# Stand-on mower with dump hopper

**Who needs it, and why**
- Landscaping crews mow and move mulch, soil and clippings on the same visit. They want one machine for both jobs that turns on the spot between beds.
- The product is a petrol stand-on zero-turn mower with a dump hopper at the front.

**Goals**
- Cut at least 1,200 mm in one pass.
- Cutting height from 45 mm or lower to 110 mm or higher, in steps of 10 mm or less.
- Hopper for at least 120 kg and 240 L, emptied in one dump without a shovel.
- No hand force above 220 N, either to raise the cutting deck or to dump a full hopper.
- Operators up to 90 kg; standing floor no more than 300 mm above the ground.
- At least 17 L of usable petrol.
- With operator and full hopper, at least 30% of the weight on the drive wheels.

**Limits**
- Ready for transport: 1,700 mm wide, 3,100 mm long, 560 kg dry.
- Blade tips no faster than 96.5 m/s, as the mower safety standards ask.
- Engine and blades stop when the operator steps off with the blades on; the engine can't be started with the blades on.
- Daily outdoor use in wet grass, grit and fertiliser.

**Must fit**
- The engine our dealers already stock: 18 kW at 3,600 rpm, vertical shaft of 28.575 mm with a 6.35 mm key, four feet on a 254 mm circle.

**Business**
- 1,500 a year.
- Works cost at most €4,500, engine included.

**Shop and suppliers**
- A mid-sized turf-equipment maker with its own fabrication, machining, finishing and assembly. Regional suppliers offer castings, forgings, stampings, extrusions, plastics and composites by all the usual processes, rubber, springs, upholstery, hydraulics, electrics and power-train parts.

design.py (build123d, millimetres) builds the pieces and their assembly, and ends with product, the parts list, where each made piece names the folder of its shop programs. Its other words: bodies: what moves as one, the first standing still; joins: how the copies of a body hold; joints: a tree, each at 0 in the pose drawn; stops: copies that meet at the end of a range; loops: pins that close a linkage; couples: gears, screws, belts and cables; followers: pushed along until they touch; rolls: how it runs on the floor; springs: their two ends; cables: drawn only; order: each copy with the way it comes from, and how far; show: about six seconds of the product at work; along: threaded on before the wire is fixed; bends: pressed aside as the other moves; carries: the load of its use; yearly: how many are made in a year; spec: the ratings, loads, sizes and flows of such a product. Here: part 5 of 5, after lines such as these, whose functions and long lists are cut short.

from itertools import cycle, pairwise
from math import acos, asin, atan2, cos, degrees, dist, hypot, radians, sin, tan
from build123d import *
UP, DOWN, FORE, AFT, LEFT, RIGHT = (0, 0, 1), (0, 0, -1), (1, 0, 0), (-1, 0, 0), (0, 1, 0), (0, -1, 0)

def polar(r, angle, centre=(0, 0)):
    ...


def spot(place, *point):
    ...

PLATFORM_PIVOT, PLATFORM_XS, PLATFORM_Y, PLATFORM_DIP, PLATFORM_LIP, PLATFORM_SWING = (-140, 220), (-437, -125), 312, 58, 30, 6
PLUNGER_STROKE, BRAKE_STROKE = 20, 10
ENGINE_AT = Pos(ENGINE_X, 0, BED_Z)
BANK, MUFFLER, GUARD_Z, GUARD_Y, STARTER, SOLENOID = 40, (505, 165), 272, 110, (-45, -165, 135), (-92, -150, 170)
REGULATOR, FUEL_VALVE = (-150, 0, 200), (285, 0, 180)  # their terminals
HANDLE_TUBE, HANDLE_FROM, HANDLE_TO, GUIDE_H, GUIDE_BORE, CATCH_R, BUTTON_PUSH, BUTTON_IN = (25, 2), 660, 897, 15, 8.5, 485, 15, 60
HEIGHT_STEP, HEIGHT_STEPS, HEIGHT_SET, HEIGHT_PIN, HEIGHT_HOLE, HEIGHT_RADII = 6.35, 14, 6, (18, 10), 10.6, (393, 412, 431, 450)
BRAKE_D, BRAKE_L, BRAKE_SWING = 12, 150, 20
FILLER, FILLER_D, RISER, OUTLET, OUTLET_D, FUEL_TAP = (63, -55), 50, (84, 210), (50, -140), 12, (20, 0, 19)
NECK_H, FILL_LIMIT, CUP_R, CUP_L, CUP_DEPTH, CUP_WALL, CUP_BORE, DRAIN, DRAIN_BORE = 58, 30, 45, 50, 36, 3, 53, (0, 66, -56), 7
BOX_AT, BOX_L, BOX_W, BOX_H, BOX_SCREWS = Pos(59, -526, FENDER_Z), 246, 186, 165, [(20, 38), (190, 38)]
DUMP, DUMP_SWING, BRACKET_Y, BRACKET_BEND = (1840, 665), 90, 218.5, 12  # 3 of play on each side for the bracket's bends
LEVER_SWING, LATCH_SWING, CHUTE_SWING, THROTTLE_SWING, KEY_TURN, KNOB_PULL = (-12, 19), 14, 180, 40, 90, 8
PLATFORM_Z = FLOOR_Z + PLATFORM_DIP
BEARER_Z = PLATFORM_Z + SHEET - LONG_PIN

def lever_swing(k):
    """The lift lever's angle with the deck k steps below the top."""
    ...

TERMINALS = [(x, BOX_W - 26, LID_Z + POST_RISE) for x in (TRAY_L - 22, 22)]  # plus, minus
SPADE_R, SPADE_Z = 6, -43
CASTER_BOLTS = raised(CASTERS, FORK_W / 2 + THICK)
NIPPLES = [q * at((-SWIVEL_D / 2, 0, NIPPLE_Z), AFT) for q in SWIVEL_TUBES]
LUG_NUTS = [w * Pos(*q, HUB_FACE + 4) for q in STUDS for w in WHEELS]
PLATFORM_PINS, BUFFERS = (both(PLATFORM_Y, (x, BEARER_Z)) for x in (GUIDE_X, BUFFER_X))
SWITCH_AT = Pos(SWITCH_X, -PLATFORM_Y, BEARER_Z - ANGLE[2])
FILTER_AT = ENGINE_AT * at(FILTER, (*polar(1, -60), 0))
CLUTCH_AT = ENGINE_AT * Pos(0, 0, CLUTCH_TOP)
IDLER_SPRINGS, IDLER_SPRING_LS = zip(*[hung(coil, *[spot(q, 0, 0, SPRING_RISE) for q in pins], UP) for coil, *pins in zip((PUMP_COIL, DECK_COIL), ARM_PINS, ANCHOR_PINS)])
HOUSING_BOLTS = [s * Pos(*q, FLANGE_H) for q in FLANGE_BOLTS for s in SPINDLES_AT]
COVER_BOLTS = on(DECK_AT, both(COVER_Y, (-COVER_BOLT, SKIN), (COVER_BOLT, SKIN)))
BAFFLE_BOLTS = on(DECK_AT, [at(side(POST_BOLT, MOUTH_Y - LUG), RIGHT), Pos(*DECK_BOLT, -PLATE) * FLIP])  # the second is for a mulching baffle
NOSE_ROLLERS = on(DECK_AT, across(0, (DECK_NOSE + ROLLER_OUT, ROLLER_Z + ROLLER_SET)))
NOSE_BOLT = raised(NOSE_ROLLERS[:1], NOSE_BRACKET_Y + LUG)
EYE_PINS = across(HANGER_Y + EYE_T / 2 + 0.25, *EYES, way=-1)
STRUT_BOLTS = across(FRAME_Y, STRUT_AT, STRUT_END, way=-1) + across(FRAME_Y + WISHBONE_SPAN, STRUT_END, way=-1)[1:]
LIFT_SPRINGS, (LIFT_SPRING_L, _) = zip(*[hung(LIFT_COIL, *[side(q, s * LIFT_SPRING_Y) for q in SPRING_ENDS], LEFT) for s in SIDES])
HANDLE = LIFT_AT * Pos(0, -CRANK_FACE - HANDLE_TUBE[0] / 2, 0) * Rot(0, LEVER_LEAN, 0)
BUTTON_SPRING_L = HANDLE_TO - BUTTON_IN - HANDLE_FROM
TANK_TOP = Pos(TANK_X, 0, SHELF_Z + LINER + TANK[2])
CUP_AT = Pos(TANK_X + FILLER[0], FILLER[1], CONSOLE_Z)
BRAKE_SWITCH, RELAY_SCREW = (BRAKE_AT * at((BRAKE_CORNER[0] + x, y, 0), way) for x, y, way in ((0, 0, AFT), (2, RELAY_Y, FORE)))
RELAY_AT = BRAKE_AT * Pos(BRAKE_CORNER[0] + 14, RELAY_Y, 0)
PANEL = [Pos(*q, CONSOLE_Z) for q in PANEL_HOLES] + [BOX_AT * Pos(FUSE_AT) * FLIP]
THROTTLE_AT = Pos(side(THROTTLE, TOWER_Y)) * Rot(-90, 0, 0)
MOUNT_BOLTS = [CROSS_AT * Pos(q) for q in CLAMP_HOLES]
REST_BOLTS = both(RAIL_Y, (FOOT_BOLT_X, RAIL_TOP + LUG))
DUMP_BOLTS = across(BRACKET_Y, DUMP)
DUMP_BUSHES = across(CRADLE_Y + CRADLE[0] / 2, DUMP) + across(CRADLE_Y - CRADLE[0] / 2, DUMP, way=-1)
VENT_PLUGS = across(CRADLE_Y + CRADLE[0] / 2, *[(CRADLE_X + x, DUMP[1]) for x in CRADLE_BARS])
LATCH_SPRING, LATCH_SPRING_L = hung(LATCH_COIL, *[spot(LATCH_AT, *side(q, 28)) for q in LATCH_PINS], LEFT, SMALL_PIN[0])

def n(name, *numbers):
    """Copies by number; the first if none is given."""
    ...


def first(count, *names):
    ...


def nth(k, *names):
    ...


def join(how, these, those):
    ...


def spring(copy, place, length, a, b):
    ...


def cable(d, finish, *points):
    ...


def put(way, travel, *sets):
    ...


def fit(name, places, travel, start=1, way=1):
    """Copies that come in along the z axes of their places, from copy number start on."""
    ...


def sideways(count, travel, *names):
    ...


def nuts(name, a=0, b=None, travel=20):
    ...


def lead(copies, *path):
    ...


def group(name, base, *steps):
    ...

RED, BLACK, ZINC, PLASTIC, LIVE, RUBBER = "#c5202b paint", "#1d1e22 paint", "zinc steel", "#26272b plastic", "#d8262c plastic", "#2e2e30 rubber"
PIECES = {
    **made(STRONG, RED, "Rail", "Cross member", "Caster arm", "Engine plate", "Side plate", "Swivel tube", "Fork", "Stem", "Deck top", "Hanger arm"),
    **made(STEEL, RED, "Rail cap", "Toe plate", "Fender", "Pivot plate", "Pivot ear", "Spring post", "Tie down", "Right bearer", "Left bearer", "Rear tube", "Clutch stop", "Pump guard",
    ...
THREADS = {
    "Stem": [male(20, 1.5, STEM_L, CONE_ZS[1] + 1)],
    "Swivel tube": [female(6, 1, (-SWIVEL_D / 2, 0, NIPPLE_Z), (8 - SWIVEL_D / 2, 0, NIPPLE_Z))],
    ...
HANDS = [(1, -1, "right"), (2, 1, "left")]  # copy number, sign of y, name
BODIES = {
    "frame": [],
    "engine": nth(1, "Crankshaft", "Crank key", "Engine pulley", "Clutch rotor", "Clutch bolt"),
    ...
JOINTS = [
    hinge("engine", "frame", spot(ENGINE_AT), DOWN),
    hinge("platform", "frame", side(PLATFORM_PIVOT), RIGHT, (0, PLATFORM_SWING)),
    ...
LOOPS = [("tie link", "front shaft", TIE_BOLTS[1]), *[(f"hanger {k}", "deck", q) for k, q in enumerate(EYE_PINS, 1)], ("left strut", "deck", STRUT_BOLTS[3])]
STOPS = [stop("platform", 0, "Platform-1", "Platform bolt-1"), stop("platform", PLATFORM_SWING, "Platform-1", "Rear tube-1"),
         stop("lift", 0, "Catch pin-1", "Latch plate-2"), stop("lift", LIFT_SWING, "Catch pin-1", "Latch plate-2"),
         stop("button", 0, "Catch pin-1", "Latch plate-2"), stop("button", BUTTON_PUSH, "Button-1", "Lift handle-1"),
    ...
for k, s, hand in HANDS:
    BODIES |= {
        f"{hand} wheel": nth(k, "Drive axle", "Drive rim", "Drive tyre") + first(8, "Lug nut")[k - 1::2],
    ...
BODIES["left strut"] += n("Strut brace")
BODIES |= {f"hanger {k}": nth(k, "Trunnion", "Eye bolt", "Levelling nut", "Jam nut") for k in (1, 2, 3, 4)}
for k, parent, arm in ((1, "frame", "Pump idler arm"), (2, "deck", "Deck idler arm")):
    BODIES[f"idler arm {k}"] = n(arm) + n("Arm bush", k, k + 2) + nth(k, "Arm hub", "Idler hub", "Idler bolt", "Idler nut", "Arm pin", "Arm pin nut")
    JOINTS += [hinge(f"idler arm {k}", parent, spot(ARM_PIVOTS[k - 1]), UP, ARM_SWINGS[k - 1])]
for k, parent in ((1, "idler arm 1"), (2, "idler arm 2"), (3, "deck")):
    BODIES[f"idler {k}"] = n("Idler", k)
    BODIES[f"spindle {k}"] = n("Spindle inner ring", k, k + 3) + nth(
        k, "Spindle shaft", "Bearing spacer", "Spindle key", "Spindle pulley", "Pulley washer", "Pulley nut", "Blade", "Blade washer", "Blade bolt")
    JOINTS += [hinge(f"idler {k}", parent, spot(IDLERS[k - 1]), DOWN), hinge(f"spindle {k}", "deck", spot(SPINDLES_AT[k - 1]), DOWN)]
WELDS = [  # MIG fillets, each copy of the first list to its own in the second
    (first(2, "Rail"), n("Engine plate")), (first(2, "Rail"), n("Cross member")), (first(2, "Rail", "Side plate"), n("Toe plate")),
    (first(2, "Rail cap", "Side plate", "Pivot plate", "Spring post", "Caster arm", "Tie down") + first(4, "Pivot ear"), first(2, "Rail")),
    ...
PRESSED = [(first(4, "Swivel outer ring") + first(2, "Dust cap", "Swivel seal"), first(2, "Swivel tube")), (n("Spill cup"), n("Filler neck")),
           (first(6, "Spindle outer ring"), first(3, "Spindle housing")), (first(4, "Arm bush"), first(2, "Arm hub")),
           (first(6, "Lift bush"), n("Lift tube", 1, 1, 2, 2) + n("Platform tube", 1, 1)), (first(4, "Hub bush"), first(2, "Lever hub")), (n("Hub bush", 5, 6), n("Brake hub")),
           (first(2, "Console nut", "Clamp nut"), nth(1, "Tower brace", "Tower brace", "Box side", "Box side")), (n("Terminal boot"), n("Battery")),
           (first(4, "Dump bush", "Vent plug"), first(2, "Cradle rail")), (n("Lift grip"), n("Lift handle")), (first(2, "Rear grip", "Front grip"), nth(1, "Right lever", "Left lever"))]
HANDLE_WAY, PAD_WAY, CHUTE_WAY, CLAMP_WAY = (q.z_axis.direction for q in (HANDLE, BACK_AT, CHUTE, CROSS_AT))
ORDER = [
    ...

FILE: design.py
    *fit("Caster bolt", CASTER_BOLTS, 215), *nuts("Caster nut"), *fit("Grease nipple", NIPPLES, 10), *fit("Lug nut", LUG_NUTS, 30),

    # Hopper mount
    group("mount", n("Mount plate"), *put(CLAMP_WAY, 60, first(4, "Mount cheek")), *put(DOWN, 70, first(2, "Receiver"))),

    *put(FORE, 150, ["@mount"]), *fit("Mount bolt", MOUNT_BOLTS, 125), *put(-CLAMP_WAY, 42, first(2, "Clamp bar"), first(4, "Mount nut")),

    # The deck is welded, fitted out and hung
    group("deck", n("Deck top"), *put(DOWN, 30, n("Doubler"), n("Front skirt"), n("Rear skirt"), first(5, "Baffle"), n("Wear bar")), *put(RIGHT, 30, n("Discharge frame")),
          *put(UP, 200, n("Idler boss", 2, 3) + n("Arm boss", 2) + first(2, "Hanger arm", "Deck lug", "Hinge lug", "Side bracket", "Nose bracket"),
               first(3, "Strut lug"), first(2, "Stiffener")),
          *put(DOWN, 180, n("Discharge baffle")), *fit("Baffle bolt", BAFFLE_BOLTS, 25), *nuts("Baffle nut"),
          *[group(f"spindle {k}", n("Spindle housing", k), *put(UP, 20, nth(k + 3, "Spindle inner ring", "Spindle outer ring")),
                  *put(DOWN, 220, n("Bearing spacer", k), nth(k, "Spindle inner ring", "Spindle outer ring"), n("Spindle shaft", k)), *put(FORE, 10, n("Spindle key", k))) for k in (1, 2, 3)],
          *put(UP, 170, *[[f"@spindle {k}"] for k in (1, 2, 3)]), *fit("Housing bolt", HOUSING_BOLTS, 40), *nuts("Housing nut"),
          *put(UP, 80, ["@idler arm 2"], nth(2, "Arm washer", "Anchor pin"), n("Arm bolt", 2), nth(3, "Idler", "Idler hub"), n("Idler bolt", 3)),
          *put(UP, 70, *[first(3, name) for name in ("Spindle pulley", "Pulley washer", "Pulley nut")]),
          *put(UP, 50, first(4, "Eye bolt")), *put(UP, 70, first(4, "Jam nut")), *fit("Hanger bolt", EYE_PINS, 38), *nuts("Hanger nut"),
          *sideways(2, 110, "Side sleeve", "Roller", "Roller washer", "Roller bolt"),
          group("nose rollers", n("Nose sleeve"), *fit("Roller", NOSE_ROLLERS, 110, 3)), *put(FORE, 120, ["@nose rollers"]),
          *fit("Nose bolt", NOSE_BOLT, 245), *nuts("Roller nut", travel=35)),
    *put(DOWN, 400, ["@deck"]), *[lead(n("Levelling nut", k), (0, 0, 49), (0, 700, 0)) for k in (1, 2)], *put(UP, 49, n("Levelling nut", 3, 4)),
    *fit("Strut bolt", STRUT_BOLTS[2:4], 55, 3), *fit("Strut bolt", STRUT_BOLTS[4:], 30, 5), *nuts("Strut nut", 2),
    {"put": n("Deck belt"), "in_place": "wound"}, *[lead(n("Belt cover", k), (0, 0, 90), (0, 300 * s, 0)) for k, s, _ in HANDS],
    *fit("Cover bolt", COVER_BOLTS, 25), *nuts("Cover nut"), *put(DOWN, 40, *[first(3, name) for name in ("Blade", "Blade washer", "Blade bolt")]),
    group("deflector", n("Deflector"), *put(CHUTE_WAY, 50, n("Hinge strip"), first(3, "Deflector screw")),
          *put(-CHUTE_WAY, 20, first(3, "Deflector washer")), *nuts("Deflector nut")),
    *put(UP, 80, ["@deflector"]), *put(AFT, 30, n("Hinge bolt")), *put(FORE, 30, n("Long hinge bolt")),
    *[lead(n("Hinge nut", k), (-25 * s, 0, 0), (0, 0, -17), (0, -80, 0)) for k, s, _ in HANDS],

    # Hopper
    group("rest", n("Rest foot"), *put(UP, 120, first(2, "Rest post"), n("Catch bar"), first(2, "Rest shoe")), *put(AFT, 30, first(2, "Rest upright"))),
    *put(UP, 70, first(2, "Rest sleeve"), ["@rest"]), *fit("Rest bolt", REST_BOLTS, 95), *nuts("Rest nut"),
    group("carrier", n("Cross bracket"), *put(DOWN, 30, first(2, "Beam")), *put(AFT, 70, n("Bracket channel"))), *put(FORE, 150, ["@carrier"]),
    *[step for k, s, _ in HANDS for step in (*put((0, s, 0), 95, n("Hitch bolt", k)), *put((0, -s, 0), 34, n("Hitch nut", k)))],
    group("hopper", n("Cradle angle"), *put(FORE, 30, first(2, "Cradle rail")), *put(DOWN, 60, first(2, "Cradle bar")), *put(AFT, 60, nth(1, "Dump handle", "Latch lug")),
          *fit("Dump bush", DUMP_BUSHES, 20), *fit("Vent plug", VENT_PLUGS, 20),
          *put(UP, 80, n("Tub"), first(4, "Tub sleeve"), first(4, "Tub washer"), first(4, "Tub bolt")), *nuts("Tub nut")),
    group("latch", n("Tub latch"), *put(RIGHT, 25, n("Grip bolt")), *put(LEFT, 50, nth(1, "Latch grip", "Latch spring"), n("Latch pin", 2)), *nuts("Latch nut", 2)),
    lead(["@latch"], (0, -45, 0), (-25, 0, 0), (0, 0, 150)),
    *put(UP, 250, ["@hopper"]), *fit("Dump bolt", DUMP_BOLTS, 75), *nuts("Dump nut"),
    lead(nth(1, "Latch bolt", "Latch pin"), (0, 90, 0), (-110, 0, 0), (0, 0, -50)), lead(first(2, "Latch nut"), (0, -18, 0), (-110, 0, 0), (0, 0, -50)),
]


# Cables and hoses; their ties, clips and plugs are not drawn
def terminals(place, count):
    return [spot(place, *polar(SPADE_R, 360 * k / count), SPADE_Z) for k in range(count)]


def on_block(r, angle, z):
    return spot(ENGINE_AT, *polar(r, angle), z)


PLUS, MINUS = (spot(BOX_AT, *q) for q in TERMINALS)
STARTER_POST, STARTER_COIL = (spot(ENGINE_AT * Pos(SOLENOID), *polar(21, angle), 50) for angle in (-90, 180))
KEY_RUN, KEY_START, KEY_STOP, KEY_EARTH, KEY_FEED = terminals(PANEL[1], 5)
BLADES_ON, BLADES_IDLE, START_IN, START_OUT, RUN_IN = terminals(PANEL[0], 5)  # pushed in: RUN_IN to BLADES_IDLE, START_IN to START_OUT; pulled: RUN_IN to BLADES_ON
BRAKE = terminals(BRAKE_SWITCH, 4)  # with the brake set, 0 is closed to 1 and 2 to 3
COIL_PLUS, COIL_EARTH, COMMON, RELAY_MAKE, RELAY_BREAK = terminals(RELAY_AT, 5)
FUSE, PRESENCE = terminals(PANEL[2], 2), terminals(SWITCH_AT, 2)
CLUTCH_LEADS = [spot(CLUTCH_AT, *polar(73, angle), -22) for angle in (-35, -25)]
TOWER_RUN = [(285, -155, 1085), (282, -160, 950), (282, -160, 720)]
FLOOR_RUN = [(200, -160, 440), (60, -180, 438), (15, -268, 448), (-65, -268, 456), (-85, -268, 440), (-85, -268, 400), (-80, -296, 240),
             (-90, -300, 196), (-135, -300, 194), (-240, -310, 175)]  # through the rear grommets
CLUTCH_RUN = [(285, -162, 520), (460, -172, 432), (595, -115, 440), (622, -55, 458), (625, -35, 442), (625, -35, 402), (575, -36, 348)]  # through the front grommet
BOX_RUN = [(275, -372, 765), (300, -385, 700), (335, -395, 655), (440, -380, 632)]  # below the height pin's way
CABLES = [
    # Supply and charging
    cable(6.5, LIVE, PLUS, *BOX_RUN, (445, -280, 636), (380, -215, 645), STARTER_POST),
    cable(6.5, PLASTIC, MINUS, (110, -385, 768), (255, -395, 762), (290, -368, 700), (335, -375, 650), (440, -360, 622), (465, -270, 625), (480, -170, 600), on_block(133, -80, 175)),
    cable(3, LIVE, PLUS, *BOX_RUN[:2], (385, -445, 625), FUSE[1]),
    cable(3, LIVE, FUSE[0], (418, -445, 620), (442, -385, 643), (450, -280, 646), (385, -230, 655), (315, -205, 665), *TOWER_RUN[::-1], KEY_FEED),
    cable(3, LIVE, spot(ENGINE_AT, *REGULATOR), (296, -40, 635), (296, -120, 670), *TOWER_RUN[::-1], KEY_FEED),
    cable(3, PLASTIC, KEY_EARTH, *TOWER_RUN, (305, -115, 620), on_block(133, -145, 175)),
    # The key opens the fuel valve; turned off, it earths the ignition
    cable(3, PLASTIC, KEY_RUN, *TOWER_RUN, (305, -155, 570), (400, -170, 525), (540, -140, 530), (660, -50, 555), (735, -10, 585), spot(ENGINE_AT, *FUEL_VALVE)),
    cable(3, PLASTIC, KEY_STOP, *TOWER_RUN, (305, -105, 660), on_block(131, -150, 225)),
    # The engine cranks only with the blades off and the brake set
    cable(3, PLASTIC, KEY_START, (300, -130, 1105), START_IN),
    cable(3, PLASTIC, START_OUT, (380, -110, 1110), (405, -30, 1130), BRAKE[0]),
    cable(3, PLASTIC, BRAKE[1], (405, -20, 1115), (360, -120, 1085), *TOWER_RUN, (310, -152, 655), STARTER_COIL),
    # The relay is held by the operator on the platform, or by blades off and brake set
    cable(3, PLASTIC, KEY_RUN, (300, -145, 1110), RUN_IN),
    cable(3, PLASTIC, KEY_RUN, *TOWER_RUN, (278, -160, 520), *FLOOR_RUN, PRESENCE[0]),
    cable(3, PLASTIC, PRESENCE[1], (-275, -298, 170), *FLOOR_RUN[::-1], (278, -160, 520), *TOWER_RUN[::-1], (345, -90, 1085), COIL_PLUS),
    cable(3, PLASTIC, BLADES_IDLE, (385, -115, 1115), (410, -30, 1140), BRAKE[2]),
    cable(3, PLASTIC, BRAKE[3], (405, -15, 1120), (385, -45, 1090), COIL_PLUS),
    cable(3, PLASTIC, COIL_EARTH, (340, -85, 1088), (290, -125, 1100), KEY_EARTH),
    # Dropped, it earths the ignition and opens the clutch's return, so the engine must be started again, with the blades off
    cable(3, PLASTIC, COMMON, (338, -80, 1090), (288, -122, 1102), KEY_EARTH),
    cable(3, PLASTIC, RELAY_BREAK, (342, -92, 1092), (285, -120, 1105), KEY_STOP),
    cable(3, PLASTIC, BLADES_ON, *TOWER_RUN, *CLUTCH_RUN, CLUTCH_LEADS[0]),
    cable(3, PLASTIC, CLUTCH_LEADS[1], *CLUTCH_RUN[::-1], *TOWER_RUN[::-1], (335, -90, 1085), RELAY_MAKE),
    cable(6, RUBBER, spot(THROTTLE_AT, 0, 30, 8), (392, 256, 1000), (440, 215, 760), (470, 180, 650), on_block(132, 80, 205)),  # throttle
    cable(12, RUBBER, spot(TANK_TOP, *OUTLET, 44), (195, -138, 985), (250, -125, 980), (310, -105, 925), (380, -85, 858), spot(FILTER_AT, 0, 0, -30)),  # fuel
    cable(12, RUBBER, spot(FILTER_AT, 0, 0, 30), (446, -196, 825), (460, -210, 700), (490, -175, 660), on_block(131, -72, 230)),
    cable(14, RUBBER, spot(CUP_AT, *DRAIN), (200, 30, 1000), (225, 170, 945), (295, 222, 890), (338, 240, 720), (345, 325, 640), (345, 353, 550), (345, 353, 440)),  # spill drain
]

product = {
    "name": "Stand-on zero-turn mower with dump hopper",
    "yearly": 1500,
    "pieces": PIECES | {name: PIECES[name] | {"threads": threads} for name, threads in THREADS.items()},
    "bodies": BODIES,
    "joins": [j for pair in WELDS for j in join("weld", *pair)] + [j for pair in PRESSED for j in join("press", *pair)]
    + join("glue", nth(1, "Pad foam", "Pad cover"), n("Pad board")) + join("clamp", n("Hose clamp"), n("Air cleaner"))
    + join("glue", first(2, "Shelf liner") + nth(1, "Strap liner", "Battery block"), nth(1, "Tank shelf", "Tank shelf", "Tank strap", "Battery clamp"))
    + join("glue", nth(1, "Button", "Catch pin"), n("Catch rod")),  # thread locker
    "joints": JOINTS,
    "stops": STOPS,
    "loops": [{"between": [a, b], "at": spot(place), "axis": LEFT} for a, b, place in LOOPS],
    # No belt is crossed: the idlers run on its back
    "couples": [{"follows": joint, "drive": "engine", "between": [wheel, driver], "belt": belt, "crossed": joint.startswith("idler")} for driver, belt, *followers in (
        ("Engine pulley-1", "Pump belt-1", ("right pump", "Pump pulley-1"), ("left pump", "Pump pulley-2"), ("idler 1", "Idler-1")),
        ("Clutch rotor-1", "Deck belt-1", *[(f"spindle {k}", f"Spindle pulley-{k}") for k in (1, 2, 3)], ("idler 2", "Idler-2"), ("idler 3", "Idler-3")),
    ) for joint, wheel in followers],
    "followers": [{"joint": joint, "between": nth(1, a, b), "toward": way} for joint, a, b, way in (
        ("plunger", "Switch plunger", "Platform", -1), ("brake plunger", "Brake plunger", "Brake handle", 1), ("detent", "Detent ball", "Brake handle", -1))],
    "bends": [[buffer, "Platform-1"] for buffer in first(2, "Platform buffer")],
    "springs": [*[spring(f"Platform spring-{k}", q, PLATFORM_Z - BEARER_Z, "frame", "platform") for k, q in enumerate(PLATFORM_PINS, 1)],
                *[spring(f"Lift spring-{k}", q, LIFT_SPRING_L, "frame", "front shaft") for k, q in enumerate(LIFT_SPRINGS, 1)],
                spring("Pump spring-1", IDLER_SPRINGS[0], IDLER_SPRING_LS[0], "idler arm 1", "frame"),
                spring("Deck spring-1", IDLER_SPRINGS[1], IDLER_SPRING_LS[1], "idler arm 2", "deck"),
                spring("Button spring-1", HANDLE * Pos(0, 0, HANDLE_FROM), BUTTON_SPRING_L, "lift", "button"),
                spring("Latch spring-1", LATCH_SPRING, LATCH_SPRING_L, "dump", "latch")],
    "rolls": {"along": FORE, "wheels": [[f"{hand} {joint}", f"{tyre}-{k}"] for k, _, hand in HANDS for joint, tyre in (("wheel", "Drive tyre"), ("caster", "Caster tyre"))]},
    "order": ORDER,
    "cables": CABLES,
    "show": [{"move": {"deflector": CHUTE_SWING, "platform": 0.55 * PLATFORM_SWING, "button": BUTTON_PUSH, "key": KEY_TURN, "throttle": THROTTLE_SWING}, "seconds": 0.7},
             {"move": {"key": KEY_TURN / 2, "brake": -BRAKE_SWING, "lift": lever_swing(HEIGHT_SET)}, "seconds": 0.5},
             {"move": {"blade switch": KNOB_PULL, "right lever": LEVER_SWING[1], "left lever": LEVER_SWING[1], "engine": 360}, "seconds": 0.5},
             {"move": {"engine": 1800, "roll": 600}, "seconds": 1.7, "steady": True},
             {"move": {"right lever": 0, "left lever": 0, "blade switch": 0, "brake": 0, "platform": 0, "latch": LATCH_SWING}, "seconds": 0.5},
             {"move": {"dump": DUMP_SWING}, "seconds": 1.2}, {"move": {"dump": 0}, "seconds": 0.9}, {"move": {"latch": 0}, "seconds": 0.2}],
    "spec": {"size": [2800, 1530, 1390], "grams": 500000, "volts": 12, "mates": [["Engine plate-1", "PCD 254"]],
             "loads": [{"on": "Lift grip-1", "newtons": 220, "way": tuple(-HANDLE.x_axis.direction)}],
             "work": [{"drive": "engine", "by": "motor", "out": "spindle 1", "newtons": 14000, "rated": 50000},
                      {"drive": "platform", "by": "foot", "out": "plunger", "travel": PLUNGER_STROKE - 2}]},
    "carries": [{"on": ["Tub-1"], "newtons": 1335}, {"on": ["Platform-1"], "newtons": 1000}],
}
